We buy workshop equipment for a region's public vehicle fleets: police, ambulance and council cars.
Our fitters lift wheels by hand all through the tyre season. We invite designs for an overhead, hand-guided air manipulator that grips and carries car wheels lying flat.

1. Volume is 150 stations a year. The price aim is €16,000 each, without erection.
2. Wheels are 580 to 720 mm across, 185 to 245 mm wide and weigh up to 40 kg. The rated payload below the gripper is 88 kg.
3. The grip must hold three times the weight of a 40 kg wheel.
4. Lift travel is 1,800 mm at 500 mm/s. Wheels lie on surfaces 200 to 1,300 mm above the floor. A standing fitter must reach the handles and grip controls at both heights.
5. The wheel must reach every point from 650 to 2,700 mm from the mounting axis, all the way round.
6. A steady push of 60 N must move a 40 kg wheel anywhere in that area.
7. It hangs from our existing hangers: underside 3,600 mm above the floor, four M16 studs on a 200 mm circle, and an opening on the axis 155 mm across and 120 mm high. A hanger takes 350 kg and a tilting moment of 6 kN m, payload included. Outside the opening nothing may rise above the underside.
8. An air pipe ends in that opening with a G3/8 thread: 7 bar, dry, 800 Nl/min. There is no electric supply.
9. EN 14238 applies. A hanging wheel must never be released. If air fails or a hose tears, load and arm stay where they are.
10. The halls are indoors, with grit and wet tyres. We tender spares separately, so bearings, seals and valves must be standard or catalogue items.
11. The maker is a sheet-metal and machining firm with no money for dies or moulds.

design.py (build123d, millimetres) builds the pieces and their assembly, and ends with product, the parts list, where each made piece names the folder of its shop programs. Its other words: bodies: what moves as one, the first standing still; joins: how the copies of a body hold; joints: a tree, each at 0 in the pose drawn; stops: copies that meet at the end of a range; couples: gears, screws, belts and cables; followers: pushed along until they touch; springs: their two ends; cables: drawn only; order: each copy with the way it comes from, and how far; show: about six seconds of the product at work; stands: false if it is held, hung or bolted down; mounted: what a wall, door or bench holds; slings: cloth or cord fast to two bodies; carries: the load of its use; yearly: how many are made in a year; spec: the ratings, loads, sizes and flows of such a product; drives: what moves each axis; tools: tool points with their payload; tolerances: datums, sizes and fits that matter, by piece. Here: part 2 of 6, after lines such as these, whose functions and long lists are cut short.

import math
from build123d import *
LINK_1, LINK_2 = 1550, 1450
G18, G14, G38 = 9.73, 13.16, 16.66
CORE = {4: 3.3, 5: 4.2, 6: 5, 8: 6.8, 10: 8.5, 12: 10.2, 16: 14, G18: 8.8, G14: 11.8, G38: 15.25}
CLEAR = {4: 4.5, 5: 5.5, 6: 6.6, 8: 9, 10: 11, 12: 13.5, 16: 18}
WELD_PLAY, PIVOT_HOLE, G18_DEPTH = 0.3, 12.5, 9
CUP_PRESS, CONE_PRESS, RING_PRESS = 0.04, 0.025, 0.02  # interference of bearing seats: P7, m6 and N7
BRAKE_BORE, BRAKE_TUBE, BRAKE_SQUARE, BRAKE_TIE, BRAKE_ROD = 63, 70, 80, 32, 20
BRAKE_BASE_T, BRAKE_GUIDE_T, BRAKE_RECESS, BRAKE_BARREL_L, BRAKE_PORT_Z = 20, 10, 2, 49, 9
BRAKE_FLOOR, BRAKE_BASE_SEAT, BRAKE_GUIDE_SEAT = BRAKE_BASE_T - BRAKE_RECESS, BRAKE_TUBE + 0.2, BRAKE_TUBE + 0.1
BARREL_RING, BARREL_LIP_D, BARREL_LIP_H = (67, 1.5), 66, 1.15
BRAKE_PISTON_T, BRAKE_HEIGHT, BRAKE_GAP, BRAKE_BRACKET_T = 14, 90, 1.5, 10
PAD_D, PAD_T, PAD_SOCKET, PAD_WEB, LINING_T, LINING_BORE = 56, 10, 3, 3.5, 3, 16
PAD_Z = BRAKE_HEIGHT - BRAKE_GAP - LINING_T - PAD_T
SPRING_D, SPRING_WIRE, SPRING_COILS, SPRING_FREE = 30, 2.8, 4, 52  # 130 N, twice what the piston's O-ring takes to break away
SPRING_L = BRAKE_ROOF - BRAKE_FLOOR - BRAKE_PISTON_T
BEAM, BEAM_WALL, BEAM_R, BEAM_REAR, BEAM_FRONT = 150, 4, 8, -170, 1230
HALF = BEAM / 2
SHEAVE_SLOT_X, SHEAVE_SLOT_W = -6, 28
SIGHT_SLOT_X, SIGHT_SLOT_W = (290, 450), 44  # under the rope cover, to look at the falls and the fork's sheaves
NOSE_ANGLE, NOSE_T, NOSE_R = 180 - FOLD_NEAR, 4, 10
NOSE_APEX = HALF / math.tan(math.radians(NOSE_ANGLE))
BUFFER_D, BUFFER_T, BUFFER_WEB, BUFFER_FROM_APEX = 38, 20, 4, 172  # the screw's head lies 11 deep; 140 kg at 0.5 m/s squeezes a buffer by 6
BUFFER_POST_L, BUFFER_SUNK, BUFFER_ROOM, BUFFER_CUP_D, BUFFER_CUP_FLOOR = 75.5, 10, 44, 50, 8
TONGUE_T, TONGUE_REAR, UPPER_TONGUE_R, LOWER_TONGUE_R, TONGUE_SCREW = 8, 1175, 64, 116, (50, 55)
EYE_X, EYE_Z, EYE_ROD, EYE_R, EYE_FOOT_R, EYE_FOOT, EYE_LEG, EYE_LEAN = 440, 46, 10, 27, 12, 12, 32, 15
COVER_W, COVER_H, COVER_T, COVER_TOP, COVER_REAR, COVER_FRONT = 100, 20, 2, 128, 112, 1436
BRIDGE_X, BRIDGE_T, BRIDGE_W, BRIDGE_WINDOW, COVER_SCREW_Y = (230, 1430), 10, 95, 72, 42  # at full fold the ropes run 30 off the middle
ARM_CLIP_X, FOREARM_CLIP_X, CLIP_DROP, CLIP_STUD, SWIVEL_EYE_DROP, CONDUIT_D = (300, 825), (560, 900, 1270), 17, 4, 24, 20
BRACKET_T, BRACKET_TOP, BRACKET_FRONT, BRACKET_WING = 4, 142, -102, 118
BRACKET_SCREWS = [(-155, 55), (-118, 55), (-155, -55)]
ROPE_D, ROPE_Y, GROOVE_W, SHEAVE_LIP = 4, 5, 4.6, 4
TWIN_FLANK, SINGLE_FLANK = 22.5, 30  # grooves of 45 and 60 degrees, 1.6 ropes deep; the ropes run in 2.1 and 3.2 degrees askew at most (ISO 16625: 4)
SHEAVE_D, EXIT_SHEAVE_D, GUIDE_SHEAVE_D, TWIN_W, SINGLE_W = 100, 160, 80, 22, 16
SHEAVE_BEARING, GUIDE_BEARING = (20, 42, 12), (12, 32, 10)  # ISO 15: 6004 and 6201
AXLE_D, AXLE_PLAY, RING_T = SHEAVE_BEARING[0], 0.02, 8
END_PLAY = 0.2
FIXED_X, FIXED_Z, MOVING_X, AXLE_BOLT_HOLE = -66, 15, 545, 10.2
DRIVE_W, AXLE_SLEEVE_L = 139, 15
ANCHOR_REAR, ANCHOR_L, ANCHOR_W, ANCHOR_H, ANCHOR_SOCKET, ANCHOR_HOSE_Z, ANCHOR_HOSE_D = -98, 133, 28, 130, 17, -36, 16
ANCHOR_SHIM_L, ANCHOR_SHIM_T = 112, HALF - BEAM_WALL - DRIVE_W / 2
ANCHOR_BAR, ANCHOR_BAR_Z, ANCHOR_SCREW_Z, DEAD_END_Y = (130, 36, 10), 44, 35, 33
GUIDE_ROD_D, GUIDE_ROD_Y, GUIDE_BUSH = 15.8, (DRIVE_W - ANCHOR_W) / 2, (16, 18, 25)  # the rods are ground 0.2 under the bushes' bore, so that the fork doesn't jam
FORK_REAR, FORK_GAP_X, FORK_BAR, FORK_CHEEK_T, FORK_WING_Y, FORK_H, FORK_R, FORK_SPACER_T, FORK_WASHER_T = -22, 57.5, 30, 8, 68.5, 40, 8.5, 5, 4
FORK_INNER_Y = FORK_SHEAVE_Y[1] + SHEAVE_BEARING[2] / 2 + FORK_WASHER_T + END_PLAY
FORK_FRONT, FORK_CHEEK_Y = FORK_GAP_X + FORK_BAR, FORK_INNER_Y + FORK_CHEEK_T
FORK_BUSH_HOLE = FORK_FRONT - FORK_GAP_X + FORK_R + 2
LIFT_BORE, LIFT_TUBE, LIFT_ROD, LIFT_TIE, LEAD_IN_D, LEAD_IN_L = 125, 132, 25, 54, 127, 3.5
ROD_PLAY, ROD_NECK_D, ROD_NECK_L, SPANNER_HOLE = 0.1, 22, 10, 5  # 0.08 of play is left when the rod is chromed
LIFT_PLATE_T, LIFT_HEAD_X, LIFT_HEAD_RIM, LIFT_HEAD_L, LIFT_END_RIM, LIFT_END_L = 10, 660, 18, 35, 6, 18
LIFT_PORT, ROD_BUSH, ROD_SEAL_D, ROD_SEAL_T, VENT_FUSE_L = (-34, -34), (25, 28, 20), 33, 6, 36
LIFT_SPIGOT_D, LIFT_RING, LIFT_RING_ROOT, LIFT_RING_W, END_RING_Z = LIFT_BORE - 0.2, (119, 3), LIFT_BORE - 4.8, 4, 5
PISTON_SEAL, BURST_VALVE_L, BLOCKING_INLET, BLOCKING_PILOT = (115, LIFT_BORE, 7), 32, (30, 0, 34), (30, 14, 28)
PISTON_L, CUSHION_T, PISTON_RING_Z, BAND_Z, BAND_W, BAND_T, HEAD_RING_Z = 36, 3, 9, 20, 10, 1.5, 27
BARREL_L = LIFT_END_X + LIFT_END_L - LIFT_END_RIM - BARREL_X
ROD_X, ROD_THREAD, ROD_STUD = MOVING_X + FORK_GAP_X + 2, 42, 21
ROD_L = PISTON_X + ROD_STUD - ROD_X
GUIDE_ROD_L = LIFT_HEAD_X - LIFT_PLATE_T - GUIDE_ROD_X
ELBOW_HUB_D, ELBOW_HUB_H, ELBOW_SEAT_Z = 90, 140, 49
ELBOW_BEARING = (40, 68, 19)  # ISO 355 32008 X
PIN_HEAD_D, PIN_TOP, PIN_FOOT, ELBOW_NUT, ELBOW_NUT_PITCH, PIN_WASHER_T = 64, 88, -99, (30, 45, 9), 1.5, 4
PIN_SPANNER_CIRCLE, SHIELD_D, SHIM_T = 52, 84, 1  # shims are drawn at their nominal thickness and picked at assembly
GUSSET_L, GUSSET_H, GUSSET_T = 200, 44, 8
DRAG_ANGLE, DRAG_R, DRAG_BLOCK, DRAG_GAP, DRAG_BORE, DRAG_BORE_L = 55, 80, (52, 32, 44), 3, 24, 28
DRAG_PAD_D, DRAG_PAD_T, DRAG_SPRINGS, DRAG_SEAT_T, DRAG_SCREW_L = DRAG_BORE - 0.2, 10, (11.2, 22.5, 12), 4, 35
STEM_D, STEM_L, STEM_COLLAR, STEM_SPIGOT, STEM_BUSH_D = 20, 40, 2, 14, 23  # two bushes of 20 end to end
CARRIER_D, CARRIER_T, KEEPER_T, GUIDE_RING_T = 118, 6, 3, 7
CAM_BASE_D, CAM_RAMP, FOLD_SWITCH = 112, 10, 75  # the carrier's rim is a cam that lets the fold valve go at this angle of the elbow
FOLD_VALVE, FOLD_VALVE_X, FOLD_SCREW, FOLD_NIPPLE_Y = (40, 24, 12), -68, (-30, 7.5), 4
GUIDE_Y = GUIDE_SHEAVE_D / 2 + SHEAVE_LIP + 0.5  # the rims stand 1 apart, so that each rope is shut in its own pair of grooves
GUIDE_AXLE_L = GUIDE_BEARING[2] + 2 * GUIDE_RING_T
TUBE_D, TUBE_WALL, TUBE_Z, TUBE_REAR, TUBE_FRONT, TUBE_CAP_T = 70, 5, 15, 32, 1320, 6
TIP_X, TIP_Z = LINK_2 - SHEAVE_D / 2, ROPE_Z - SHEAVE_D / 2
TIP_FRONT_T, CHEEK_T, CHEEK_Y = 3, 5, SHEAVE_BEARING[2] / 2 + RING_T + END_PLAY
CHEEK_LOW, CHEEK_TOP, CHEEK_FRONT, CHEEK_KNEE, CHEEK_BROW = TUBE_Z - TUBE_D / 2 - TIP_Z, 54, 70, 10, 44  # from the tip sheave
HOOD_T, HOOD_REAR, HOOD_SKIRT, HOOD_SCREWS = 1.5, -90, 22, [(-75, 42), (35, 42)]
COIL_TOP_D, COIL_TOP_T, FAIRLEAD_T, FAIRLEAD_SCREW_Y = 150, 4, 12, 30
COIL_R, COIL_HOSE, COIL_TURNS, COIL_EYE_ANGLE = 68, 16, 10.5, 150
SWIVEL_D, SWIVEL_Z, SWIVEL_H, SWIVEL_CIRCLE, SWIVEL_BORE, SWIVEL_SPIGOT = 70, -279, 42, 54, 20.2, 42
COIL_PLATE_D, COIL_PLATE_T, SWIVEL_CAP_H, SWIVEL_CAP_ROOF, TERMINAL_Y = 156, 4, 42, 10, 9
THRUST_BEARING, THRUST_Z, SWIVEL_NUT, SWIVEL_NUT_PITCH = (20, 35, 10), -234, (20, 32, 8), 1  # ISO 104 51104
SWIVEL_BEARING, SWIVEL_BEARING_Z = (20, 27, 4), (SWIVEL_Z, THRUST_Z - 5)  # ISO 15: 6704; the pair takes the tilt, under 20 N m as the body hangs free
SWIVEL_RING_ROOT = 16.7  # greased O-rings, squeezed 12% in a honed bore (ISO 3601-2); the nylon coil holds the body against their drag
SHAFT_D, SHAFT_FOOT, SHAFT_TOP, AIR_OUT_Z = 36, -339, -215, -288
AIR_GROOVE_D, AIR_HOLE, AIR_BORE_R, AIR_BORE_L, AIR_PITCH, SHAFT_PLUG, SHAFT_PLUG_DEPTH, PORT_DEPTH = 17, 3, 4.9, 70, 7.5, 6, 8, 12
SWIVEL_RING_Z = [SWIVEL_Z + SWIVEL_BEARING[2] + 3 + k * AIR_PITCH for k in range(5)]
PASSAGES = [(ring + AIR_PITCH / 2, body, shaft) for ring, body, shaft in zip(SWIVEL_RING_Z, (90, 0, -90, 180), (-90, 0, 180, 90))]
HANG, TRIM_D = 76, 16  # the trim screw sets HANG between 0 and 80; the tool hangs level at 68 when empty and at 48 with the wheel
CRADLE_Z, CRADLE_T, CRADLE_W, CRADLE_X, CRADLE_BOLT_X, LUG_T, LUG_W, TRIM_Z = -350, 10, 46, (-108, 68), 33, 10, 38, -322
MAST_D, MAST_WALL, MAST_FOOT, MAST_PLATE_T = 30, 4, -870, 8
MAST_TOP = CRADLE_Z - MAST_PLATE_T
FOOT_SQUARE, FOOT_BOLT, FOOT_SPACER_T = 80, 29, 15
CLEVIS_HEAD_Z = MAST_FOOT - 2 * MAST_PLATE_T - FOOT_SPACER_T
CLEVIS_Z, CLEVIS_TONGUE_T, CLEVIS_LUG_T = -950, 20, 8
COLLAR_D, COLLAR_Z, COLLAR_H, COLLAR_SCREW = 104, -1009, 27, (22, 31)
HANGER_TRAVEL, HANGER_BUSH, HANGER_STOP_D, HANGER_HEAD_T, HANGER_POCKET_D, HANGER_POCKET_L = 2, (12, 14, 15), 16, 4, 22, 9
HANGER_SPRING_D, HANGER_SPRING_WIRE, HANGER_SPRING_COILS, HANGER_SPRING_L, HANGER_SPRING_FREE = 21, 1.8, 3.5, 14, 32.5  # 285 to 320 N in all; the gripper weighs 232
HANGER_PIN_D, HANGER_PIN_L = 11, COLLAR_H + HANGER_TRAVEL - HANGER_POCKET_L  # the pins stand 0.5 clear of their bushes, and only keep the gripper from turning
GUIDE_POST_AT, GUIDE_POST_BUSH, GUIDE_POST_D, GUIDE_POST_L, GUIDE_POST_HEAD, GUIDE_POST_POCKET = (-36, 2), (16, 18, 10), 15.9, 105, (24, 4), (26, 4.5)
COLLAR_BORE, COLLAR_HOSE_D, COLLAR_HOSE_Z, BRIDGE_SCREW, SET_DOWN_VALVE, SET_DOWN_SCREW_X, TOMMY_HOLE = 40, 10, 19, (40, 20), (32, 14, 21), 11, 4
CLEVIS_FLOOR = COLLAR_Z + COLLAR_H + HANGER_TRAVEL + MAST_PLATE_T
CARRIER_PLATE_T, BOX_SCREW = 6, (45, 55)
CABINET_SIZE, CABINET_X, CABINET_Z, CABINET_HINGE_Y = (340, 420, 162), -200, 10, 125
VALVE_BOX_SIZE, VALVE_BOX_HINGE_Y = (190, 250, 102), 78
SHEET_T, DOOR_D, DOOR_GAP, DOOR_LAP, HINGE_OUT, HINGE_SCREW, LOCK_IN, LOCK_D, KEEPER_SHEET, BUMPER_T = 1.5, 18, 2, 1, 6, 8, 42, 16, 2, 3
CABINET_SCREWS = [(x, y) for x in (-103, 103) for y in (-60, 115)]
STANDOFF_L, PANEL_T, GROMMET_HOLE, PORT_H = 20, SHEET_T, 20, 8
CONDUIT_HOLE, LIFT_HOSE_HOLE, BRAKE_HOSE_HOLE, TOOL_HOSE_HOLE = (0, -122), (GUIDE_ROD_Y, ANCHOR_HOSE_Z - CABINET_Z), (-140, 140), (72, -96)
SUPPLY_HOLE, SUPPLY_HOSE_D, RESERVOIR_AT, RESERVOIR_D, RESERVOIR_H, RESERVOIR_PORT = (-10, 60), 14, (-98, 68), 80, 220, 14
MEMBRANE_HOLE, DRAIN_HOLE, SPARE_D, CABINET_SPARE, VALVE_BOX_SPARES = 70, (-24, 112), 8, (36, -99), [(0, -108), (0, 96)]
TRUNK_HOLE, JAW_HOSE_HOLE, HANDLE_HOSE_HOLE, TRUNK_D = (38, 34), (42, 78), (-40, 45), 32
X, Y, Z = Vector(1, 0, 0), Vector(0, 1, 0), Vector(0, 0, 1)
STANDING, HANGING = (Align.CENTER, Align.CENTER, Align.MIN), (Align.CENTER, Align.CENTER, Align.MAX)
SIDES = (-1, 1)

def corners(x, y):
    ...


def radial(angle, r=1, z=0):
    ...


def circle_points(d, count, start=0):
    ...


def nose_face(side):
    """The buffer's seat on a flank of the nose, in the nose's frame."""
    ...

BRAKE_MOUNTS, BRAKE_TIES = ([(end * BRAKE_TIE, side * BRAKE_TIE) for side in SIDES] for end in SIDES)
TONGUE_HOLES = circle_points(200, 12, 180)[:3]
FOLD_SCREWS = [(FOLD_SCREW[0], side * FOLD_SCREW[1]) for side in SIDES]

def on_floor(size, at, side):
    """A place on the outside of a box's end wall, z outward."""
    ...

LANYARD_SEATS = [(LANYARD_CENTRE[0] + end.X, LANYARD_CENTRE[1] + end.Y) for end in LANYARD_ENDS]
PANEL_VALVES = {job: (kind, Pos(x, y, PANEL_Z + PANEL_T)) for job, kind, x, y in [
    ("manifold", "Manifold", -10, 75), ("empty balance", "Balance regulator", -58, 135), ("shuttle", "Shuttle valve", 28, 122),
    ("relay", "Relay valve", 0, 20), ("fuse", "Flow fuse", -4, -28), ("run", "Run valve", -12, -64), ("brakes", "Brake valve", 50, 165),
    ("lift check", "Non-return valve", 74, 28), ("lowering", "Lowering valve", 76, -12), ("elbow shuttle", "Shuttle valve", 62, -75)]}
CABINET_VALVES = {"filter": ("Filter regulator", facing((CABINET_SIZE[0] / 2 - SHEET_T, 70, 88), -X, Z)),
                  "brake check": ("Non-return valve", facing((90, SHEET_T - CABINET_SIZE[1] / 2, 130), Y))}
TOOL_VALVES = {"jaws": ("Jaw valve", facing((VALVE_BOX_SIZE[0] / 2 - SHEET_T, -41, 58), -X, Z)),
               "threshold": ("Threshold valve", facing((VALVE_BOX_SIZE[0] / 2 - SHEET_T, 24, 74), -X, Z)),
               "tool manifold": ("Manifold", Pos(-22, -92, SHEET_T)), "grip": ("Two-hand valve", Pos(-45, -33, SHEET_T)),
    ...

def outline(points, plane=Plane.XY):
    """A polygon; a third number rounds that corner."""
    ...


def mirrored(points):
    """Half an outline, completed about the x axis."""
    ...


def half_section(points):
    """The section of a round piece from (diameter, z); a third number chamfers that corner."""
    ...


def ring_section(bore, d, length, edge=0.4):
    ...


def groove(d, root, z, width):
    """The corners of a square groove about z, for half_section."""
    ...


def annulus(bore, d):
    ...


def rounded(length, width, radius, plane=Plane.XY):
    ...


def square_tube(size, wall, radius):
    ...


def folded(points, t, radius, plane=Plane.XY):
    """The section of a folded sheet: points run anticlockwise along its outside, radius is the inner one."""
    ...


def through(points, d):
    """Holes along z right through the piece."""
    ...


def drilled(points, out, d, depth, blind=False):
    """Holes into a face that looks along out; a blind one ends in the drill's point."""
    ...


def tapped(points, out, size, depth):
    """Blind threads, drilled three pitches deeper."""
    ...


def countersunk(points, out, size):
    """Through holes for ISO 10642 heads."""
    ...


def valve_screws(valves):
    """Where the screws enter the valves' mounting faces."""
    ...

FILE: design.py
def make_brake_base():
    port = (0, BRAKE_SQUARE / 2, BRAKE_PORT_Z)
    with BuildPart() as piece:
        Box(BRAKE_SQUARE, BRAKE_SQUARE, BRAKE_BASE_T, align=STANDING)
        drilled([(0, 0, BRAKE_BASE_T)], Z, BRAKE_BASE_SEAT, BRAKE_RECESS)
        through(BRAKE_MOUNTS, CLEAR[6])
        through(BRAKE_TIES, 6)
        drilled([port], Y, G18, G18_DEPTH)
        drilled([port], Y, CORE[G18], 30, blind=True)
        drilled([(0, 15, BRAKE_FLOOR)], Z, 5, BRAKE_FLOOR - BRAKE_PORT_Z)
    return piece.part


def make_brake_barrel():
    """Its lip stands on the base and takes the screws' force; the O-ring lies round the lip."""
    with BuildPart() as piece:
        revolve(half_section([(BRAKE_BORE, 0), (BARREL_LIP_D, 0), (BARREL_LIP_D, BARREL_LIP_H), (BRAKE_TUBE, BARREL_LIP_H), (BRAKE_TUBE, BRAKE_BARREL_L, 0.6),
                              (BRAKE_BORE, BRAKE_BARREL_L, 0.8)]), Axis.Z)
    return piece.part


def make_brake_guide():
    with BuildPart() as piece:
        Box(BRAKE_SQUARE, BRAKE_SQUARE, BRAKE_GUIDE_T, align=STANDING)
        drilled([(0, 0)], -Z, BRAKE_GUIDE_SEAT, BRAKE_RECESS)
        through(BRAKE_MOUNTS, 6)
        through(BRAKE_TIES, CLEAR[6])
        through([(0, 0)], BRAKE_ROD)
    return piece.part


def make_brake_piston():
    d, rod, top = BRAKE_BORE - 0.4, BRAKE_ROD - 0.1, PAD_Z + PAD_SOCKET - BRAKE_FLOOR
    with BuildPart() as piece:
        revolve(half_section([(0, 0), (20, 0), (20, 1), (d, 1, 0.5), *groove(d, BRAKE_BORE - 5.35, BRAKE_PISTON_T / 2, 4), (d, BRAKE_PISTON_T, 0.5),
                              (rod, BRAKE_PISTON_T), (rod, top, 0.6), (0, top)]), Axis.Z)
        tapped([(0, 0, top)], Z, 5, 11)
    return piece.part


def make_brake_spring():
    with BuildPart() as piece:
        extrude(annulus(SPRING_D - 2 * SPRING_WIRE, SPRING_D), SPRING_L)
    return piece.part


def make_brake_pad():
    seat = PAD_SOCKET + PAD_WEB
    with BuildPart() as piece:
        revolve(half_section([(BRAKE_ROD, 0), (PAD_D, 0, 1), (PAD_D, PAD_T, 1), (10, PAD_T), (10, seat), (CLEAR[5], seat), (CLEAR[5], PAD_SOCKET),
                              (BRAKE_ROD, PAD_SOCKET)]), Axis.Z)
    return piece.part


# ---------------------------------------------------------------- First link
def make_beam():
    """x = 0 on the slew axis."""
    with BuildPart() as piece:
        extrude(Pos(BEAM_REAR, 0, 0) * square_tube(BEAM, BEAM_WALL, BEAM_R), BEAM_FRONT - BEAM_REAR)
        with BuildSketch(Plane.XY.offset(HALF)):
            SlotCenterPoint((BEAM_REAR, 0), (SHEAVE_SLOT_X, 0), SHEAVE_SLOT_W)
            SlotCenterPoint((sum(SIGHT_SLOT_X) / 2, 0), (SIGHT_SLOT_X[1], 0), SIGHT_SLOT_W)
        extrude(amount=-BEAM_WALL, mode=Mode.SUBTRACT)
        for side in SIDES:
            drilled([(FIXED_X, side * HALF, FIXED_Z)], side * Y, AXLE_BOLT_HOLE, BEAM_WALL)
            drilled([(x, side * HALF, z) for x, z in BRACKET_SCREWS], side * Y, CLEAR[6], BEAM_WALL)
        drilled([(x, 0, -HALF) for x in ARM_CLIP_X], -Z, CLIP_STUD, BEAM_WALL)
    return piece.part


def make_nose():
    """A wedge, so that the second link can fold close."""
    start = NOSE_T * math.sin(math.radians(NOSE_ANGLE))
    wide = HALF * (1 - start / NOSE_APEX)
    with BuildPart() as piece:
        extrude(folded([(start, -wide), (NOSE_APEX, 0), (start, wide)], NOSE_T, NOSE_R), HALF, both=True)
        for side, d in zip(SIDES, (BUFFER_ROOM, CLEAR[6])):
            with Locations(nose_face(side)):
                Hole(d / 2, NOSE_T)
    return piece.part


def make_upper_tongue():
    rear, front = TONGUE_REAR - LINK_1, BEAM_FRONT - LINK_1
    with BuildPart() as piece:
        with BuildSketch():
            add(outline(mirrored([(rear, 25 - HALF, 5), (rear + 30, -HALF, 10), (front, -HALF), (0, -UPPER_TONGUE_R)])))
            Circle(UPPER_TONGUE_R)
        extrude(amount=TONGUE_T)
        through([(0, 0)], ELBOW_BEARING[0])
        through([(FOLD_VALVE_X + x, y) for x, y in FOLD_SCREWS], 4)
    return piece.part


def make_lower_tongue():
    """Its round end is the elbow's brake plate; the lining's track is left bare."""
    rear, front = TONGUE_REAR - LINK_1, BEAM_FRONT - LINK_1
    with BuildPart() as piece:
        with BuildSketch() as plan:
            add(outline(mirrored([(rear, 25 - HALF, 5), (rear + 30, -HALF, 10), (front, -HALF), (0, -UPPER_TONGUE_R)])))
            Circle(LOWER_TONGUE_R)
            fillet(plan.vertices().filter_by_position(Axis.X, -LOWER_TONGUE_R, -UPPER_TONGUE_R), 60)
        extrude(amount=TONGUE_T)
        through([(0, 0)], ELBOW_BEARING[0])
        through(TONGUE_HOLES, 10)
        through([TONGUE_SCREW], 8)  # a spare fixing point; its screw ends below the track
    return piece.part


def make_lifting_eye():
    """An omega of round bar; the feet lie on the x axis."""
    lean = math.radians(EYE_LEAN)
    toe = (EYE_R + EYE_FOOT_R) * math.cos(lean) - EYE_LEG * math.sin(lean) + EYE_FOOT
    with BuildPart() as piece:
        with BuildLine() as path:
            run = Line((-toe, 0), (EYE_FOOT - toe, 0))
            for radius, angle, straight in ((EYE_FOOT_R, 90 + EYE_LEAN, EYE_LEG), (EYE_R, -180 - 2 * EYE_LEAN, EYE_LEG), (EYE_FOOT_R, 90 + EYE_LEAN, EYE_FOOT)):
                run = JernArc(run @ 1, run % 1, radius, angle)
                run = Line(run @ 1, run @ 1 + (run % 1) * straight)
        with BuildSketch(Plane.YZ.offset(-toe)):
            Circle(EYE_ROD / 2)
        sweep(path=path.line)
    return piece.part


def rope_bridge(foot):
    """An arch over the ropes that carries their cover; y = 0 at its top."""
    height = COVER_TOP - COVER_T - foot
    with BuildPart() as piece:
        extrude(outline([(-BRIDGE_W / 2, -height), (-BRIDGE_WINDOW / 2, -height), (-BRIDGE_WINDOW / 2, -8, 4), (BRIDGE_WINDOW / 2, -8, 4),
                         (BRIDGE_WINDOW / 2, -height), (BRIDGE_W / 2, -height), (BRIDGE_W / 2, 0), (-BRIDGE_W / 2, 0)]), BRIDGE_T / 2, both=True)
        tapped([(side * COVER_SCREW_Y, 0, 0) for side in SIDES], Y, 5, 10)
    return piece.part


def make_rear_bridge():
    return rope_bridge(HALF)


def make_front_bridge():
    return rope_bridge(HALF + TONGUE_T)


def make_rope_cover():
    with BuildPart() as piece:
        with Locations(((COVER_REAR + COVER_FRONT) / 2, 0, 0)):
            Box(COVER_FRONT - COVER_REAR, COVER_W, COVER_H, align=STANDING)
            with Locations((0, 0, COVER_T)):
                Box(COVER_FRONT - COVER_REAR, COVER_W - 2 * COVER_T, COVER_H, align=STANDING, mode=Mode.SUBTRACT)
        through([(x, side * COVER_SCREW_Y) for x in BRIDGE_X for side in SIDES], CLEAR[6])
    return piece.part


def make_left_cabinet_bracket():
    """x = 0 on the cabinet's back, y = 0 on the beam's side."""
    front, wing = BRACKET_FRONT - CABINET_X, BRACKET_WING - HALF
    with BuildPart() as piece:
        extrude(folded([(0, wing), (0, 0), (front, 0)], BRACKET_T, BRACKET_T, Plane.XY.offset(-HALF)), HALF + BRACKET_TOP, dir=Z)
        extrude(outline([(26, BRACKET_TOP), (60, HALF - 3, 8), (front, HALF - 3), (front, BRACKET_TOP)], Plane.XZ), wing, both=True, mode=Mode.SUBTRACT)
        drilled([(x - CABINET_X, 0, z) for x, z in BRACKET_SCREWS], -Y, CLEAR[6], BRACKET_T)
        drilled([(0, x - HALF, y + CABINET_Z) for x, y in CABINET_SCREWS if x > 0], -X, 7.5, BRACKET_T)
    return piece.part


def make_right_cabinet_bracket():
    left = make_left_cabinet_bracket()
    with BuildPart() as piece:
        mirror(left, Plane.XZ)
    return piece.part


def make_buffer_post():
    with BuildPart() as piece:
        revolve(half_section([(0, 0), (BUFFER_D, 0, 1), (BUFFER_D, BUFFER_POST_L, 1), (0, BUFFER_POST_L)]), Axis.Z)
        tapped([(0, 0, BUFFER_POST_L)], Z, 6, 13)
    return piece.part


def make_buffer_cup():
    """Welded behind the nose, it sinks the buffer by half; z = 0 under the buffer."""
    rim = BUFFER_SUNK - NOSE_T
    with BuildPart() as piece:
        revolve(half_section([(6, -BUFFER_CUP_FLOOR), (BUFFER_CUP_D, -BUFFER_CUP_FLOOR, 1), (BUFFER_CUP_D, rim), (BUFFER_ROOM, rim), (BUFFER_ROOM, 0), (6, 0)]), Axis.Z)
    return piece.part


# ---------------------------------------------------------------- Lift drive
def make_cylinder_plate():
    with BuildPart() as piece:
        extrude(rounded(DRIVE_W, DRIVE_W, 12), LIFT_PLATE_T)
        through([(0, 0)], LIFT_ROD + 3)
        through([LIFT_PORT], 24)
        through(corners(LIFT_TIE, LIFT_TIE), CLEAR[8])
        countersunk([(side * GUIDE_ROD_Y, 0, LIFT_PLATE_T) for side in SIDES], Z, 8)
    return piece.part


def make_cylinder_head():
    """The rod's seal lies outside its bush, and the cylinder plate keeps it in."""
    seat = ROD_BUSH[2] + ROD_SEAL_T
    with BuildPart() as piece:
        revolve(half_section([(ROD_SEAL_D, 0, 0.8), (LIFT_TUBE, 0, 0.5), (LIFT_TUBE, LIFT_HEAD_RIM), (LIFT_SPIGOT_D, LIFT_HEAD_RIM),
                              *groove(LIFT_SPIGOT_D, LIFT_RING_ROOT, HEAD_RING_Z, LIFT_RING_W), (LIFT_SPIGOT_D, LIFT_HEAD_L, 1), (LIFT_ROD + 1, LIFT_HEAD_L),
                              (LIFT_ROD + 1, seat), (ROD_BUSH[1], seat), (ROD_BUSH[1], ROD_SEAL_T, 0.5), (ROD_SEAL_D, ROD_SEAL_T)]), Axis.Z)
        through([LIFT_PORT], CORE[G14])
        drilled([LIFT_PORT], -Z, G14, 12)
    return piece.part


def make_cylinder_barrel():
    """Drawn cylinder tube of an ISO 3320 bore, with a lead-in for the seals at each end."""
    with BuildPart() as piece:
        revolve(half_section([(LEAD_IN_D, 0), (LIFT_TUBE, 0), (LIFT_TUBE, BARREL_L), (LEAD_IN_D, BARREL_L), (LIFT_BORE, BARREL_L - LEAD_IN_L), (LIFT_BORE, LEAD_IN_L)]), Axis.Z)
    return piece.part


def make_cylinder_end():
    """The room behind the piston breathes through the vent fuse in its middle; when that shuts, the room is an air cushion."""
    step = LIFT_END_L - LIFT_END_RIM
    with BuildPart() as piece:
        revolve(half_section([(G38, 0), (LIFT_SPIGOT_D, 0, 1), *groove(LIFT_SPIGOT_D, LIFT_RING_ROOT, END_RING_Z, LIFT_RING_W), (LIFT_SPIGOT_D, step), (LIFT_TUBE, step),
                              (LIFT_TUBE, LIFT_END_L, 0.5), (G38, LIFT_END_L)]), Axis.Z)
    return piece.part


def make_lift_piston():
    d = LIFT_BORE - 0.8
    with BuildPart() as piece:
        revolve(half_section([(0, 0), (d, 0, 1), *groove(d, PISTON_SEAL[0], PISTON_RING_Z, PISTON_SEAL[2] + 0.5),
                              *groove(d, LIFT_BORE - 2 * BAND_T, BAND_Z + BAND_W / 2, BAND_W + 0.2), (d, PISTON_L, 1), (0, PISTON_L)]), Axis.Z)
        tapped([(0, 0)], -Z, 16, ROD_STUD + 2)
    return piece.part


def make_piston_cushion():
    with BuildPart() as piece:
        extrude(annulus(LIFT_ROD + 5, 76), CUSHION_T)
    return piece.part


def make_piston_rod():
    d, relief = LIFT_ROD - ROD_PLAY, 13
    with BuildPart() as piece:
        revolve(half_section([(0, 0), (16, 0, 1.3), (16, ROD_THREAD - 4), (relief, ROD_THREAD - 4), (relief, ROD_THREAD), (ROD_NECK_D, ROD_THREAD, 0.5),
                              (ROD_NECK_D, ROD_THREAD + ROD_NECK_L), (d, ROD_THREAD + ROD_NECK_L + LEAD_IN_L),
                              (d, ROD_L - ROD_STUD, 0.5), (relief, ROD_L - ROD_STUD), (relief, ROD_L - ROD_STUD + 4), (16, ROD_L - ROD_STUD + 4),
                              (16, ROD_L, 1.3), (0, ROD_L)]), Axis.Z)
        drilled([(0, ROD_NECK_D / 2, ROD_THREAD + ROD_NECK_L / 2)], Y, SPANNER_HOLE, 7, blind=True)  # for a pin spanner; the neck passes clear of the seal's lip
    return piece.part


def make_guide_rod():
    """Guides the sheave fork, and props the cylinder against the pull of the ropes."""
    with BuildPart() as piece:
        Cylinder(GUIDE_ROD_D / 2, GUIDE_ROD_L, align=STANDING)
        tapped([(0, 0, GUIDE_ROD_L)], Z, 8, 17)
    return piece.part


def make_sheave_fork():
    with BuildPart() as piece:
        extrude(outline(mirrored([(FORK_GAP_X, -FORK_INNER_Y, FORK_R), (FORK_REAR, -FORK_INNER_Y, 1), (FORK_REAR, -FORK_CHEEK_Y, 1), (FORK_GAP_X, -FORK_CHEEK_Y, FORK_R),
                                  (FORK_GAP_X, -FORK_WING_Y, 2), (FORK_FRONT, -FORK_WING_Y, 2)])), FORK_H / 2, both=True)
        drilled([(0, FORK_CHEEK_Y, 0)], Y, AXLE_D, 2 * FORK_CHEEK_Y)
        drilled([(FORK_FRONT, 0, 0)], X, 16, FORK_FRONT - FORK_GAP_X)
        drilled([(FORK_FRONT, side * GUIDE_ROD_Y, 0) for side in SIDES], X, GUIDE_BUSH[1], FORK_BUSH_HOLE, blind=True)
        drilled([(0, FORK_INNER_Y + FORK_CHEEK_T / 2, FORK_H / 2)], Z, 4, FORK_H / 2)
    return piece.part


def make_anchor_block():
    """Carries the fixed axle and a guide rod; the cabinet bracket's three screws clamp it to the beam's wall, so that it can't tip. x = 0 at the axle."""
    front = ANCHOR_REAR + ANCHOR_L
    with BuildPart() as piece:
        with Locations((ANCHOR_REAR + ANCHOR_L / 2, 0, 0)):
            Box(ANCHOR_L, ANCHOR_W, ANCHOR_H)
        drilled([(0, ANCHOR_W / 2, FIXED_Z)], Y, AXLE_D, ANCHOR_W)
        drilled([(front, 0, 0)], X, GUIDE_ROD_D + 0.1, ANCHOR_SOCKET, blind=True)
        drilled([(front, 0, ANCHOR_HOSE_Z)], X, ANCHOR_HOSE_D, ANCHOR_L)
        drilled([(x - FIXED_X, ANCHOR_W / 2, z) for x, z in BRACKET_SCREWS], Y, 6, ANCHOR_W)
        drilled([(front - ANCHOR_SOCKET / 2, ANCHOR_W / 2, 0)], Y, 6, ANCHOR_W)
        tapped([(ANCHOR_REAR, 0, ANCHOR_SCREW_Z)], -X, 6, 12)
    return piece.part


def make_anchor_shim():
    """Picked from 0.5 to 2.5 to fill the gap to the beam's raw wall; x = 0 at the axle."""
    with BuildPart() as piece:
        extrude(Pos(ANCHOR_REAR + ANCHOR_SHIM_L / 2, 0) * rounded(ANCHOR_SHIM_L, ANCHOR_H, 4), ANCHOR_SHIM_T / 2, both=True)
        through([(0, FIXED_Z)], CLEAR[10])
        through([(x - FIXED_X, z) for x, z in BRACKET_SCREWS], 7.5)
    return piece.part


def make_anchor_bar():
    """The ropes' dead ends pull it onto both anchor blocks; their studs slide in it, and a nut on each side sets them by 8 either way to match the ropes."""
    with BuildPart() as piece:
        extrude(Pos(0, ANCHOR_BAR_Z) * rounded(*ANCHOR_BAR[:2], 4), ANCHOR_BAR[2])
        through([(side * DEAD_END_Y, SHEAVE_D / 2) for side in SIDES], CLEAR[8])
        through([(side * GUIDE_ROD_Y, ANCHOR_SCREW_Z) for side in SIDES], 7.5)
    return piece.part


def make_fixed_axle():
    """With the cabinet and its brackets off and this axle's two screws out, the whole lift drive slides out at the beam's rear."""
    d, length = AXLE_D - AXLE_PLAY, DRIVE_W
    with BuildPart() as piece:
        revolve(half_section([(0, 0), (d, 0, 0.8), (d, length, 0.8), (0, length)]), Axis.Z)
        tapped([(0, 0)], -Z, 10, 19)
        tapped([(0, 0, length)], Z, 10, 19)
    return piece.part


def make_moving_axle():
    with BuildPart() as piece:
        Cylinder((AXLE_D - AXLE_PLAY) / 2, 2 * FORK_CHEEK_Y - 1)
        chamfer(piece.edges().filter_by(GeomType.CIRCLE), 0.8)
    return piece.part


def axle_ring(length):
    with BuildPart() as piece:
        revolve(ring_section(AXLE_D + 0.2, 26, length, 0.3), Axis.Z)
    return piece.part


def make_sheave_spacer():
    return axle_ring(RING_T)


def make_axle_sleeve():
    return axle_ring(AXLE_SLEEVE_L)


def make_fork_spacer():
    return axle_ring(FORK_SPACER_T)


def make_fork_washer():
    return axle_ring(FORK_WASHER_T)


def sheave(d, width, grooves, flank, bearing):
    """d runs through the rope's middle; the bearing is pressed in to a shoulder, past a barb that keeps it when the acetal is warm."""
    seat, barb, rim, face = bearing[1] - 0.08, bearing[1] - 0.7, d + 2 * SHEAVE_LIP, bearing[2] / 2
    apex, beyond = d / 2 - GROOVE_W / 2 / math.sin(math.radians(flank)), rim / 2 + 0.5
    half = (beyond - apex) * math.tan(math.radians(flank))
    with BuildPart() as piece:
        revolve(half_section([(seat - 4, -width / 2), (rim, -width / 2, 0.5), (rim, width / 2, 0.5), (barb, width / 2, 0.8), (barb, face + 0.8), (seat, face),
                              (seat, -face), (seat - 4, -face)]), Axis.Z)
        for z in grooves:
            revolve(outline([(apex, z, GROOVE_W / 2), (beyond, z - half), (beyond, z + half)], Plane.XZ), Axis.Z, mode=Mode.SUBTRACT)
    return piece.part


def make_single_sheave():
    return sheave(SHEAVE_D, SINGLE_W, [0], SINGLE_FLANK, SHEAVE_BEARING)


def make_twin_sheave():
    return sheave(SHEAVE_D, TWIN_W, [-ROPE_Y, ROPE_Y], TWIN_FLANK, SHEAVE_BEARING)


def make_exit_sheave():
    return sheave(EXIT_SHEAVE_D, TWIN_W, [-ROPE_Y, ROPE_Y], TWIN_FLANK, SHEAVE_BEARING)


# ---------------------------------------------------------------- Elbow and second link
def make_elbow_hub():
    end, seat, waist = ELBOW_HUB_H / 2, ELBOW_BEARING[1] - CUP_PRESS, 62
    with BuildPart() as piece:
        revolve(half_section([(seat, -end, 1), (ELBOW_HUB_D, -end, 1), (ELBOW_HUB_D, end, 1), (seat, end, 1), (seat, ELBOW_SEAT_Z), (waist, ELBOW_SEAT_Z),
                              (waist, -ELBOW_SEAT_Z), (seat, -ELBOW_SEAT_Z)]), Axis.Z)
    return piece.part


def make_elbow_spacer():
    """Between the cones, with a shim of 1.0 to 1.7 that is picked to set the bearings' preload."""
    with BuildPart() as piece:
        revolve(ring_section(ELBOW_BEARING[0] + 0.2, 47, 2 * ELBOW_SEAT_Z - SHIM_T, 0.5), Axis.Z)
    return piece.part


def make_elbow_shield():
    """Spaces a bearing from its tongue and covers it; z = 0 on its shim."""
    height, bore = HALF - SHIM_T - ELBOW_SEAT_Z - ELBOW_BEARING[2], ELBOW_BEARING[0] + 0.2
    with BuildPart() as piece:
        revolve(half_section([(bore, 0, 0.5), (SHIELD_D, 0, 1), (SHIELD_D, 3, 0.5), (50, 3), (50, height), (bore, height, 0.5)]), Axis.Z)
    return piece.part


def make_elbow_shim():
    """The hub enters the welded fork with 2 to spare; these, picked from 0.3 to 2, then fill the gaps."""
    with BuildPart() as piece:
        extrude(annulus(ELBOW_BEARING[0] + 0.5, SHIELD_D), SHIM_T)
    return piece.part


def make_elbow_pin():
    d, under, shoulder, thread = ELBOW_BEARING[0] - AXLE_PLAY, HALF + TONGUE_T, 1 - HALF - TONGUE_T, ELBOW_NUT[0]
    floor = PIN_TOP - STEM_L - 2
    with BuildPart() as piece:
        revolve(half_section([(0, PIN_FOOT), (thread, PIN_FOOT, 1), (thread, shoulder - 3), (thread - 2.4, shoulder - 3), (thread - 2.4, shoulder), (d, shoulder, 1),
                              (d, under), (PIN_HEAD_D, under), (PIN_HEAD_D, PIN_TOP, 1), (STEM_BUSH_D, PIN_TOP, 0.5), (STEM_BUSH_D, floor + 2),
                              (STEM_BUSH_D - 3, floor + 2), (STEM_BUSH_D - 3, floor), (0, floor)]), Axis.Z)
        tapped([(0, 0, PIN_FOOT)], -Z, 6, 8)
        through(circle_points(PIN_SPANNER_CIRCLE, 2, 90), SPANNER_HOLE)  # a face spanner holds it while its nut is tightened
    return piece.part


def make_pin_washer():
    with BuildPart() as piece:
        extrude(annulus(ELBOW_NUT[0] + 0.5, 54), PIN_WASHER_T)
    return piece.part


def make_guide_stem():
    top = STEM_COLLAR + CARRIER_T
    with BuildPart() as piece:
        revolve(half_section([(0, -STEM_L), (STEM_D - 0.06, -STEM_L, 1), (STEM_D - 0.06, 0), (24, 0), (24, STEM_COLLAR), (STEM_SPIGOT, STEM_COLLAR),
                              (STEM_SPIGOT, top, 1), (0, top)]), Axis.Z)
    return piece.part


def make_guide_carrier():
    """It has a lobe at each end, so that it fits either way round."""
    lobe, base = (FOLD_SWITCH - CAM_RAMP) / 2, (FOLD_SWITCH + CAM_RAMP) / 2
    with BuildPart() as piece:
        with BuildSketch():
            with BuildLine():
                for end in (0, 180):
                    CenterArc((0, 0), CARRIER_D / 2, end - lobe, 2 * lobe)
                    CenterArc((0, 0), CAM_BASE_D / 2, end + base, 180 - 2 * base)
                    for side in SIDES:
                        Line(radial(end + side * lobe, CARRIER_D / 2), radial(end + side * base, CAM_BASE_D / 2))
            make_face()
        extrude(amount=CARRIER_T)
        through([(0, 0)], STEM_SPIGOT + WELD_PLAY)
        countersunk([(0, side * GUIDE_Y) for side in SIDES], -Z, 6)
    return piece.part


def make_guide_keeper():
    with BuildPart() as piece:
        Cylinder(CARRIER_D / 2, KEEPER_T, align=STANDING)
        through([(0, side * GUIDE_Y) for side in SIDES], CLEAR[6])
    return piece.part


def make_guide_axle():
    d = GUIDE_BEARING[0] - AXLE_PLAY
    with BuildPart() as piece:
        revolve(half_section([(6, 0), (18, 0, 0.3), (18, GUIDE_RING_T, 0.3), (d, GUIDE_RING_T), (d, GUIDE_AXLE_L - END_PLAY, 0.5), (6, GUIDE_AXLE_L - END_PLAY)]), Axis.Z)
    return piece.part


def make_guide_spacer():
    with BuildPart() as piece:
        revolve(ring_section(GUIDE_BEARING[0] + 0.2, 18, GUIDE_RING_T, 0.3), Axis.Z)
    return piece.part


def make_guide_sheave():
    return sheave(GUIDE_SHEAVE_D, TWIN_W, [-ROPE_Y, ROPE_Y], TWIN_FLANK, GUIDE_BEARING)


def make_forearm_tube():
    """x = 0 on the elbow axis; its rear end is coped to the hub."""
    with BuildPart() as piece:
        extrude(Plane.YZ.offset(TUBE_REAR) * annulus(TUBE_D - 2 * TUBE_WALL, TUBE_D), TUBE_FRONT - TUBE_REAR)
        through([(0, 0)], ELBOW_HUB_D)
        drilled([(x, 0, -TUBE_D / 2) for x in FOREARM_CLIP_X], -Z, CLIP_STUD, 2 * TUBE_WALL)
    return piece.part


def make_forearm_gusset():
    """Halves the stress at the tube's root; its origin is the corner of hub and tube."""
    with BuildPart() as piece:
        extrude(outline([(0, 0), (0, -GUSSET_H), (15, -GUSSET_H), (GUSSET_L, -5), (GUSSET_L, 0)]), GUSSET_T / 2, both=True)
    return piece.part


def make_drag_block():
    """Holds a sprung pad on the brake plate, which keeps the elbow where it is left; z = 0 on its underside."""
    with BuildPart() as piece:
        with Locations((ELBOW_HUB_D / 2 - DRAG_R, 0, 0)):
            Box(*DRAG_BLOCK, align=(Align.MIN, Align.CENTER, Align.MIN))
        drilled([(0, 0)], -Z, DRAG_BORE, DRAG_BORE_L, blind=True)
        through([(0, 0)], 10)
    return piece.part


def make_drag_seat():
    with BuildPart() as piece:
        Cylinder(DRAG_SPRINGS[1] / 2, DRAG_SEAT_T, align=STANDING)
    return piece.part


def make_tube_cap():
    with BuildPart() as piece:
        Cylinder(TUBE_D / 2, TUBE_CAP_T, align=STANDING)
    return piece.part


def make_tip_cheek():
    """Its origin is the tip sheave's axle; its tail lies on the tube."""
    cap = TUBE_FRONT + TUBE_CAP_T - TIP_X
    back = TUBE_Z - TIP_Z + math.sqrt((TUBE_D / 2) ** 2 - CHEEK_Y ** 2)
    with BuildPart() as piece:
        extrude(outline([(cap, CHEEK_LOW), (CHEEK_FRONT, CHEEK_LOW), (CHEEK_FRONT, CHEEK_KNEE, 6), (CHEEK_BROW, CHEEK_TOP), (HOOD_REAR, CHEEK_TOP),
                         (HOOD_REAR - 40, CHEEK_KNEE, 6), (HOOD_REAR - 40, back), (cap, back)]), CHEEK_T / 2, both=True)
        through([(0, 0)], AXLE_D)
        through(HOOD_SCREWS, 4)
    return piece.part


def make_tip_front():
    with BuildPart() as piece:
        extrude(folded([(CHEEK_FRONT, CHEEK_LOW), (CHEEK_FRONT, CHEEK_KNEE), (CHEEK_BROW, CHEEK_TOP)], TIP_FRONT_T, TIP_FRONT_T), CHEEK_Y, both=True)
    return piece.part


def make_tip_hood():
    """Closes the tip from above and keeps the ropes in their grooves."""
    wide, top = CHEEK_Y + CHEEK_T + HOOD_T, CHEEK_TOP + 2 * HOOD_T
    with BuildPart() as piece:
        extrude(folded([(wide, top - HOOD_SKIRT), (wide, top), (-wide, top), (-wide, top - HOOD_SKIRT)], HOOD_T, HOOD_T, Plane.YZ.offset(HOOD_REAR)),
                CHEEK_BROW - HOOD_REAR, dir=X)
        drilled([(x, wide, z) for x, z in HOOD_SCREWS], Y, CLEAR[4], 2 * wide)
    return piece.part

def make_tip_axle():
    length = 2 * (CHEEK_Y + CHEEK_T)
    with BuildPart() as piece:
        revolve(half_section([(0, -4), (26, -4, 0.5), (26, 0), (AXLE_D - AXLE_PLAY, 0), (AXLE_D - AXLE_PLAY, length - END_PLAY, 0.8), (0, length - END_PLAY)]), Axis.Z)
        tapped([(0, 0, length - END_PLAY)], Z, 8, 16)
    return piece.part


def make_coil_top_plate():
    with BuildPart() as piece:
        extrude(annulus(24, COIL_TOP_D), COIL_TOP_T)
        through([(0, side * FAIRLEAD_SCREW_Y) for side in SIDES], 4)
    return piece.part


def make_fairlead():
    with BuildPart() as piece:
        with BuildSketch():
            SlotOverall(2 * FAIRLEAD_SCREW_Y + 24, 40, rotation=90)
            SlotCenterToCenter(2 * ROPE_Y, CLEAR[8], rotation=90, mode=Mode.SUBTRACT)  # the rope terminals pass
        extrude(amount=FAIRLEAD_T)
        through([(0, side * FAIRLEAD_SCREW_Y) for side in SIDES], CLEAR[4])
    return piece.part


# ---------------------------------------------------------------- Cabinet and valve box
def tray(width, height, depth):
    """Adds a folded tray, open toward +z, whose side walls close the corners."""
    bend = 2 * SHEET_T
    for plane, across, along, short in ((Plane.XZ, width, height, 0), (Plane.YZ, height, width, SHEET_T + 0.2)):
        extrude(folded([(-across / 2, depth), (-across / 2, 0), (across / 2, 0), (across / 2, depth)], SHEET_T, SHEET_T, plane), along / 2 - bend, both=True)
        for side in SIDES:
            out, inner = side * across / 2, side * (across / 2 - SHEET_T)
            extrude(outline([(inner, bend + 1), (out, bend + 1), (out, depth), (inner, depth)], plane), along / 2 - short, both=True)


def box_body(size, hinge_y, valves, back_holes, floor_holes, floor_side, roof_holes=()):
    width, height, depth = size
    with BuildPart() as piece:
        tray(*size)
        drilled([(width / 2, side * hinge_y, depth + DOOR_GAP / 2 - HINGE_SCREW) for side in SIDES], X, CLEAR[4], SHEET_T)
        with Locations(*valve_screws(valves)):
            Hole(CLEAR[5] / 2, SHEET_T)
        for at, d in back_holes:
            drilled([at], -Z, d, SHEET_T)
        for x, z in roof_holes:
            drilled([(x, height / 2, z)], Y, CLEAR[4], SHEET_T)
        for at, d in floor_holes:
            with Locations(on_floor(size, at, floor_side)):
                Hole(d / 2, SHEET_T)
    return piece.part


def box_door(size, hinge_y, roof_holes=()):
    width, height = size[0] + 2 * DOOR_LAP, size[1]
    with BuildPart() as piece:
        tray(width, height, DOOR_D)
        drilled([(width / 2, side * hinge_y, DOOR_D + DOOR_GAP / 2 - HINGE_SCREW) for side in SIDES], X, CLEAR[4], SHEET_T)
        through([(LOCK_IN - size[0] / 2, 0)], LOCK_D + 0.5)
        for x, z in roof_holes:
            drilled([(x, -height / 2, size[2] + DOOR_GAP + DOOR_D - z)], -Y, CLEAR[4], SHEET_T)
    return piece.part


def make_cabinet():
    back = [*((at, 7.5) for at in CABINET_SCREWS), (CONDUIT_HOLE, CONDUIT_D + 0.5), (LIFT_HOSE_HOLE, GROMMET_HOLE), (BRAKE_HOSE_HOLE, GROMMET_HOLE),
            (CABINET_SPARE, SPARE_D)]
    floor = [(SUPPLY_HOLE, MEMBRANE_HOLE), (DRAIN_HOLE, 10), (RESERVOIR_AT, 14)]
    return box_body(CABINET_SIZE, CABINET_HINGE_Y, CABINET_VALVES, back, floor, -1, LANYARD_SEATS[1:])


def make_cabinet_door():
    return box_door(CABINET_SIZE, CABINET_HINGE_Y, LANYARD_SEATS[:1])


def make_valve_box():
    back = [*((at, CLEAR[6]) for at in corners(*BOX_SCREW)), (TOOL_HOSE_HOLE, GROMMET_HOLE), *((at, SPARE_D) for at in VALVE_BOX_SPARES)]
    floor = [(TRUNK_HOLE, TRUNK_D + 0.5), (JAW_HOSE_HOLE, CONDUIT_D + 0.5), (HANDLE_HOSE_HOLE, CONDUIT_D + 0.5)]
    return box_body(VALVE_BOX_SIZE, VALVE_BOX_HINGE_Y, TOOL_VALVES, back, floor, 1)


def make_valve_box_door():
    return box_door(VALVE_BOX_SIZE, VALVE_BOX_HINGE_Y)


def make_lock_keeper():
    with BuildPart() as piece:
        extrude(folded([(22, 0), (0, 0), (0, -36)], KEEPER_SHEET, KEEPER_SHEET, Plane.XZ), 20, both=True)
    return piece.part


def make_valve_panel():
    with BuildPart() as piece:
        extrude(Pos(0, 50) * rounded(240, 275, 6), PANEL_T)
        through(CABINET_SCREWS, 7.5)
        through([LIFT_HOSE_HOLE], GROMMET_HOLE)
        through([place.position for place in valve_screws(PANEL_VALVES)], CLEAR[5])
    return piece.part


# ---------------------------------------------------------------- Tool swivel
def side_port(angle, d, z):
    """An ISO 228 G1/8 port in a round of diameter d."""
    drilled([radial(angle, d / 2, z)], radial(angle), G18, G18_DEPTH)
    drilled([radial(angle, d / 2, z)], radial(angle), CORE[G18], PORT_DEPTH, blind=True)


def make_swivel_body():
    seat, bore, race, relief = THRUST_Z - SWIVEL_Z, THRUST_BEARING[1] + 0.1, SWIVEL_BEARING[1] - RING_PRESS, 25
    lower, upper = SWIVEL_BEARING[2], SWIVEL_BEARING_Z[1] - SWIVEL_Z
    with BuildPart() as piece:
        revolve(half_section([(race, 0, 0.3), (SWIVEL_D, 0, 0.5), (SWIVEL_D, SWIVEL_H, 0.5), (SWIVEL_SPIGOT, SWIVEL_H), (SWIVEL_SPIGOT, seat + 2, 0.5), (bore, seat + 2, 0.3),
                              (bore, seat), (race, seat, 0.3), (race, upper), (relief, upper), (relief, upper - 0.5), (SWIVEL_BORE, upper - 0.5),
                              (SWIVEL_BORE, lower + 0.5, 0.8), (relief, lower + 0.5), (relief, lower), (race, lower)]), Axis.Z)
        countersunk(circle_points(SWIVEL_CIRCLE, 4, 45), -Z, 6)
        for z, angle, _ in PASSAGES:
            side_port(angle, SWIVEL_D, z - SWIVEL_Z)
            drilled([radial(angle, SWIVEL_D / 2, z - SWIVEL_Z)], radial(angle), AIR_HOLE, SWIVEL_D / 2)
    return piece.part


def swivel_shaft_blank():
    d, shoulder = SWIVEL_BEARING[0] - AXLE_PLAY, SWIVEL_Z - 1
    nut_z, thread = THRUST_Z + THRUST_BEARING[2], SWIVEL_NUT[0]
    grooves = sorted([*((z, SWIVEL_RING_ROOT, 2.7) for z in SWIVEL_RING_Z), *((z, AIR_GROOVE_D, AIR_HOLE) for z, _, _ in PASSAGES)])
    with BuildPart() as piece:
        revolve(Pos(0, 0, -SWIVEL_Z) * half_section([
            (0, SHAFT_FOOT), (SHAFT_D, SHAFT_FOOT, 1), (SHAFT_D, shoulder, 1), (d, shoulder), *(corner for z, root, width in grooves for corner in groove(d, root, z, width)),
            (d, nut_z - 2), (thread - 1.6, nut_z - 2), (thread - 1.6, nut_z), (thread, nut_z), (thread, SHAFT_TOP, 0.8),
            (0, SHAFT_TOP)]), Axis.Z)
    return piece.part


def make_swivel_shaft():
    """Four passages, each from a groove between two O-rings down a plugged bore of its own; its foot is the trim screw's nut."""
    blank = swivel_shaft_blank()
    with BuildPart() as piece:
        add(blank)
        with Locations((0, 0, -SWIVEL_Z)):
            for z, _, angle in PASSAGES:
                drilled([radial(angle, AIR_BORE_R, SHAFT_TOP)], Z, CORE[SHAFT_PLUG], AIR_BORE_L, blind=True)
                drilled([radial(angle, AIR_BORE_R, SHAFT_TOP)], Z, SHAFT_PLUG, SHAFT_PLUG_DEPTH)
                drilled([radial(angle, AIR_GROOVE_D / 2, z)], radial(angle), AIR_HOLE - 0.2, AIR_GROOVE_D / 2 - AIR_BORE_R)
                side_port(angle, SHAFT_D, AIR_OUT_Z)
            drilled([(SHAFT_D / 2, 0, TRIM_Z)], X, TRIM_D, SHAFT_D)
    return piece.part


def make_coil_plate():
    with BuildPart() as piece:
        extrude(annulus(SWIVEL_SPIGOT + 0.5, COIL_PLATE_D), COIL_PLATE_T)
        through(circle_points(SWIVEL_CIRCLE, 4, 45), CLEAR[6])
        through([radial(COIL_EYE_ANGLE, COIL_R)], CLIP_STUD)
    return piece.part


def make_swivel_cap():
    """The ropes' studs are pushed through its roof and clamped between two nuts."""
    bore, depth = SWIVEL_SPIGOT + 0.5, SWIVEL_CAP_H - SWIVEL_CAP_ROOF
    with BuildPart() as piece:
        revolve(half_section([(bore, 0), (SWIVEL_D, 0, 0.5), (SWIVEL_D, SWIVEL_CAP_H, 6), (0, SWIVEL_CAP_H), (0, depth), (bore, depth)]), Axis.Z)
        tapped(circle_points(SWIVEL_CIRCLE, 4, 45), -Z, 6, 17)
        through([(0, side * TERMINAL_Y) for side in SIDES], CLEAR[8])
    return piece.part


# ---------------------------------------------------------------- Mast
def make_cradle_base():
    with BuildPart() as piece:
        extrude(outline(mirrored([(CRADLE_X[0], -CRADLE_W / 2, 3), (CRADLE_X[1], -CRADLE_W / 2, 3)])), CRADLE_T)
        countersunk([(side * CRADLE_BOLT_X, 0, CRADLE_T) for side in SIDES], Z, 8)
    return piece.part


def lug(width, foot, top, radius, t, hole):
    """An upright plate with its hole at the origin."""
    with BuildPart() as piece:
        extrude(outline([(-width / 2, -foot), (width / 2, -foot), (width / 2, top, radius), (-width / 2, top, radius)]), t)
        through([(0, 0)], hole)
    return piece.part


def make_cradle_lug():
    return lug(LUG_W, TRIM_Z - CRADLE_Z - CRADLE_T, LUG_W / 2, 16, LUG_T, TRIM_D + 0.5)


def make_mast_head():
    with BuildPart() as piece:
        extrude(rounded(2 * CRADLE_BOLT_X + 26, CRADLE_W, 5), MAST_PLATE_T)
        through([(-CRADLE_BOLT_X, 0), (0, 0), (CRADLE_BOLT_X, 0)], CLEAR[8])
    return piece.part


def make_mast():
    with BuildPart() as piece:
        extrude(annulus(MAST_D - 2 * MAST_WALL, MAST_D), MAST_TOP - MAST_FOOT)
    return piece.part


def make_mast_flange():
    with BuildPart() as piece:
        extrude(rounded(FOOT_SQUARE, FOOT_SQUARE, 8), MAST_PLATE_T)
        through([(0, 0), *corners(FOOT_BOLT, FOOT_BOLT)], CLEAR[8])
    return piece.part


def make_mast_spacer():
    """The four foot bolts centre it."""
    with BuildPart() as piece:
        extrude(annulus(30, 73.8), FOOT_SPACER_T)
    return piece.part


def make_clevis_tongue():
    return lug(45, CLEVIS_HEAD_Z - CLEVIS_Z, CLEVIS_Z - CLEVIS_FLOOR - 2, 8, CLEVIS_TONGUE_T, PIVOT_HOLE)


def make_clevis_lug():
    return lug(70, CLEVIS_Z - CLEVIS_FLOOR, 22, 30, CLEVIS_LUG_T, PIVOT_HOLE)


def make_clevis_shim():
    """Picked from 0.3 to 1.5 to fill the welded fork beside the tongue."""
    with BuildPart() as piece:
        extrude(annulus(PIVOT_HOLE, 40), SHIM_T)
    return piece.part


def make_clevis_flange(stock=0):
    """Its underside is faced, and its holes are drilled, when the lugs have been welded on."""
    with BuildPart() as piece:
        with Locations((0, 0, MAST_PLATE_T)):
            Cylinder(COLLAR_D / 2, MAST_PLATE_T + stock, align=HANGING)
        through(corners(*COLLAR_SCREW), CLEAR[6])
        through([GUIDE_POST_AT], CLEAR[10])
    return piece.part


def make_collar():
    """Holds the hanger's bushes and springs, and the set-down valve in its bore."""
    with BuildPart() as piece:
        revolve(ring_section(COLLAR_BORE, COLLAR_D, COLLAR_H, 1), Axis.Z)
        through(corners(*COLLAR_SCREW), HANGER_BUSH[1])
        drilled(corners(*COLLAR_SCREW), -Z, HANGER_POCKET_D, HANGER_POCKET_L)
        through([GUIDE_POST_AT], GUIDE_POST_BUSH[1])
        drilled([(*GUIDE_POST_AT, COLLAR_H)], Z, *GUIDE_POST_POCKET)
        tapped(corners(*BRIDGE_SCREW), -Z, 6, 15)
        drilled([(0, COLLAR_D / 2, COLLAR_HOSE_Z)], Y, COLLAR_HOSE_D, COLLAR_D / 2)
    return piece.part


def make_guide_post():
    """z = 0 on the clevis flange."""
    head, thick = GUIDE_POST_HEAD
    with BuildPart() as piece:
        revolve(half_section([(0, -GUIDE_POST_L), (GUIDE_POST_D, -GUIDE_POST_L, 1), (GUIDE_POST_D, -thick), (head, -thick), (head, 0, 0.3), (0, 0)]), Axis.Z)
        tapped([(0, 0)], Z, 10, 20)
    return piece.part


def make_hanger_pin():
    """z = 0 on the shoulder that carries the loaded gripper."""
    d, foot = HANGER_PIN_D, -HANGER_SPRING_L - HANGER_HEAD_T
    with BuildPart() as piece:
        revolve(half_section([(0, foot), (HANGER_SPRING_D, foot, 0.5), (HANGER_SPRING_D, -HANGER_SPRING_L), (HANGER_STOP_D, -HANGER_SPRING_L), (HANGER_STOP_D, 0), (d, 0),
                              (d, HANGER_PIN_L, 0.5), (0, HANGER_PIN_L)]), Axis.Z)
        tapped([(0, 0, HANGER_PIN_L)], Z, 6, 14)
        drilled([(0, side * 4.5, foot) for side in SIDES], -Z, 3, 4, blind=True)  # for a face spanner
    return piece.part


def make_hanger_spring():
    with BuildPart() as piece:
        extrude(annulus(HANGER_SPRING_D - 2 * HANGER_SPRING_WIRE, HANGER_SPRING_D), HANGER_SPRING_L)
    return piece.part
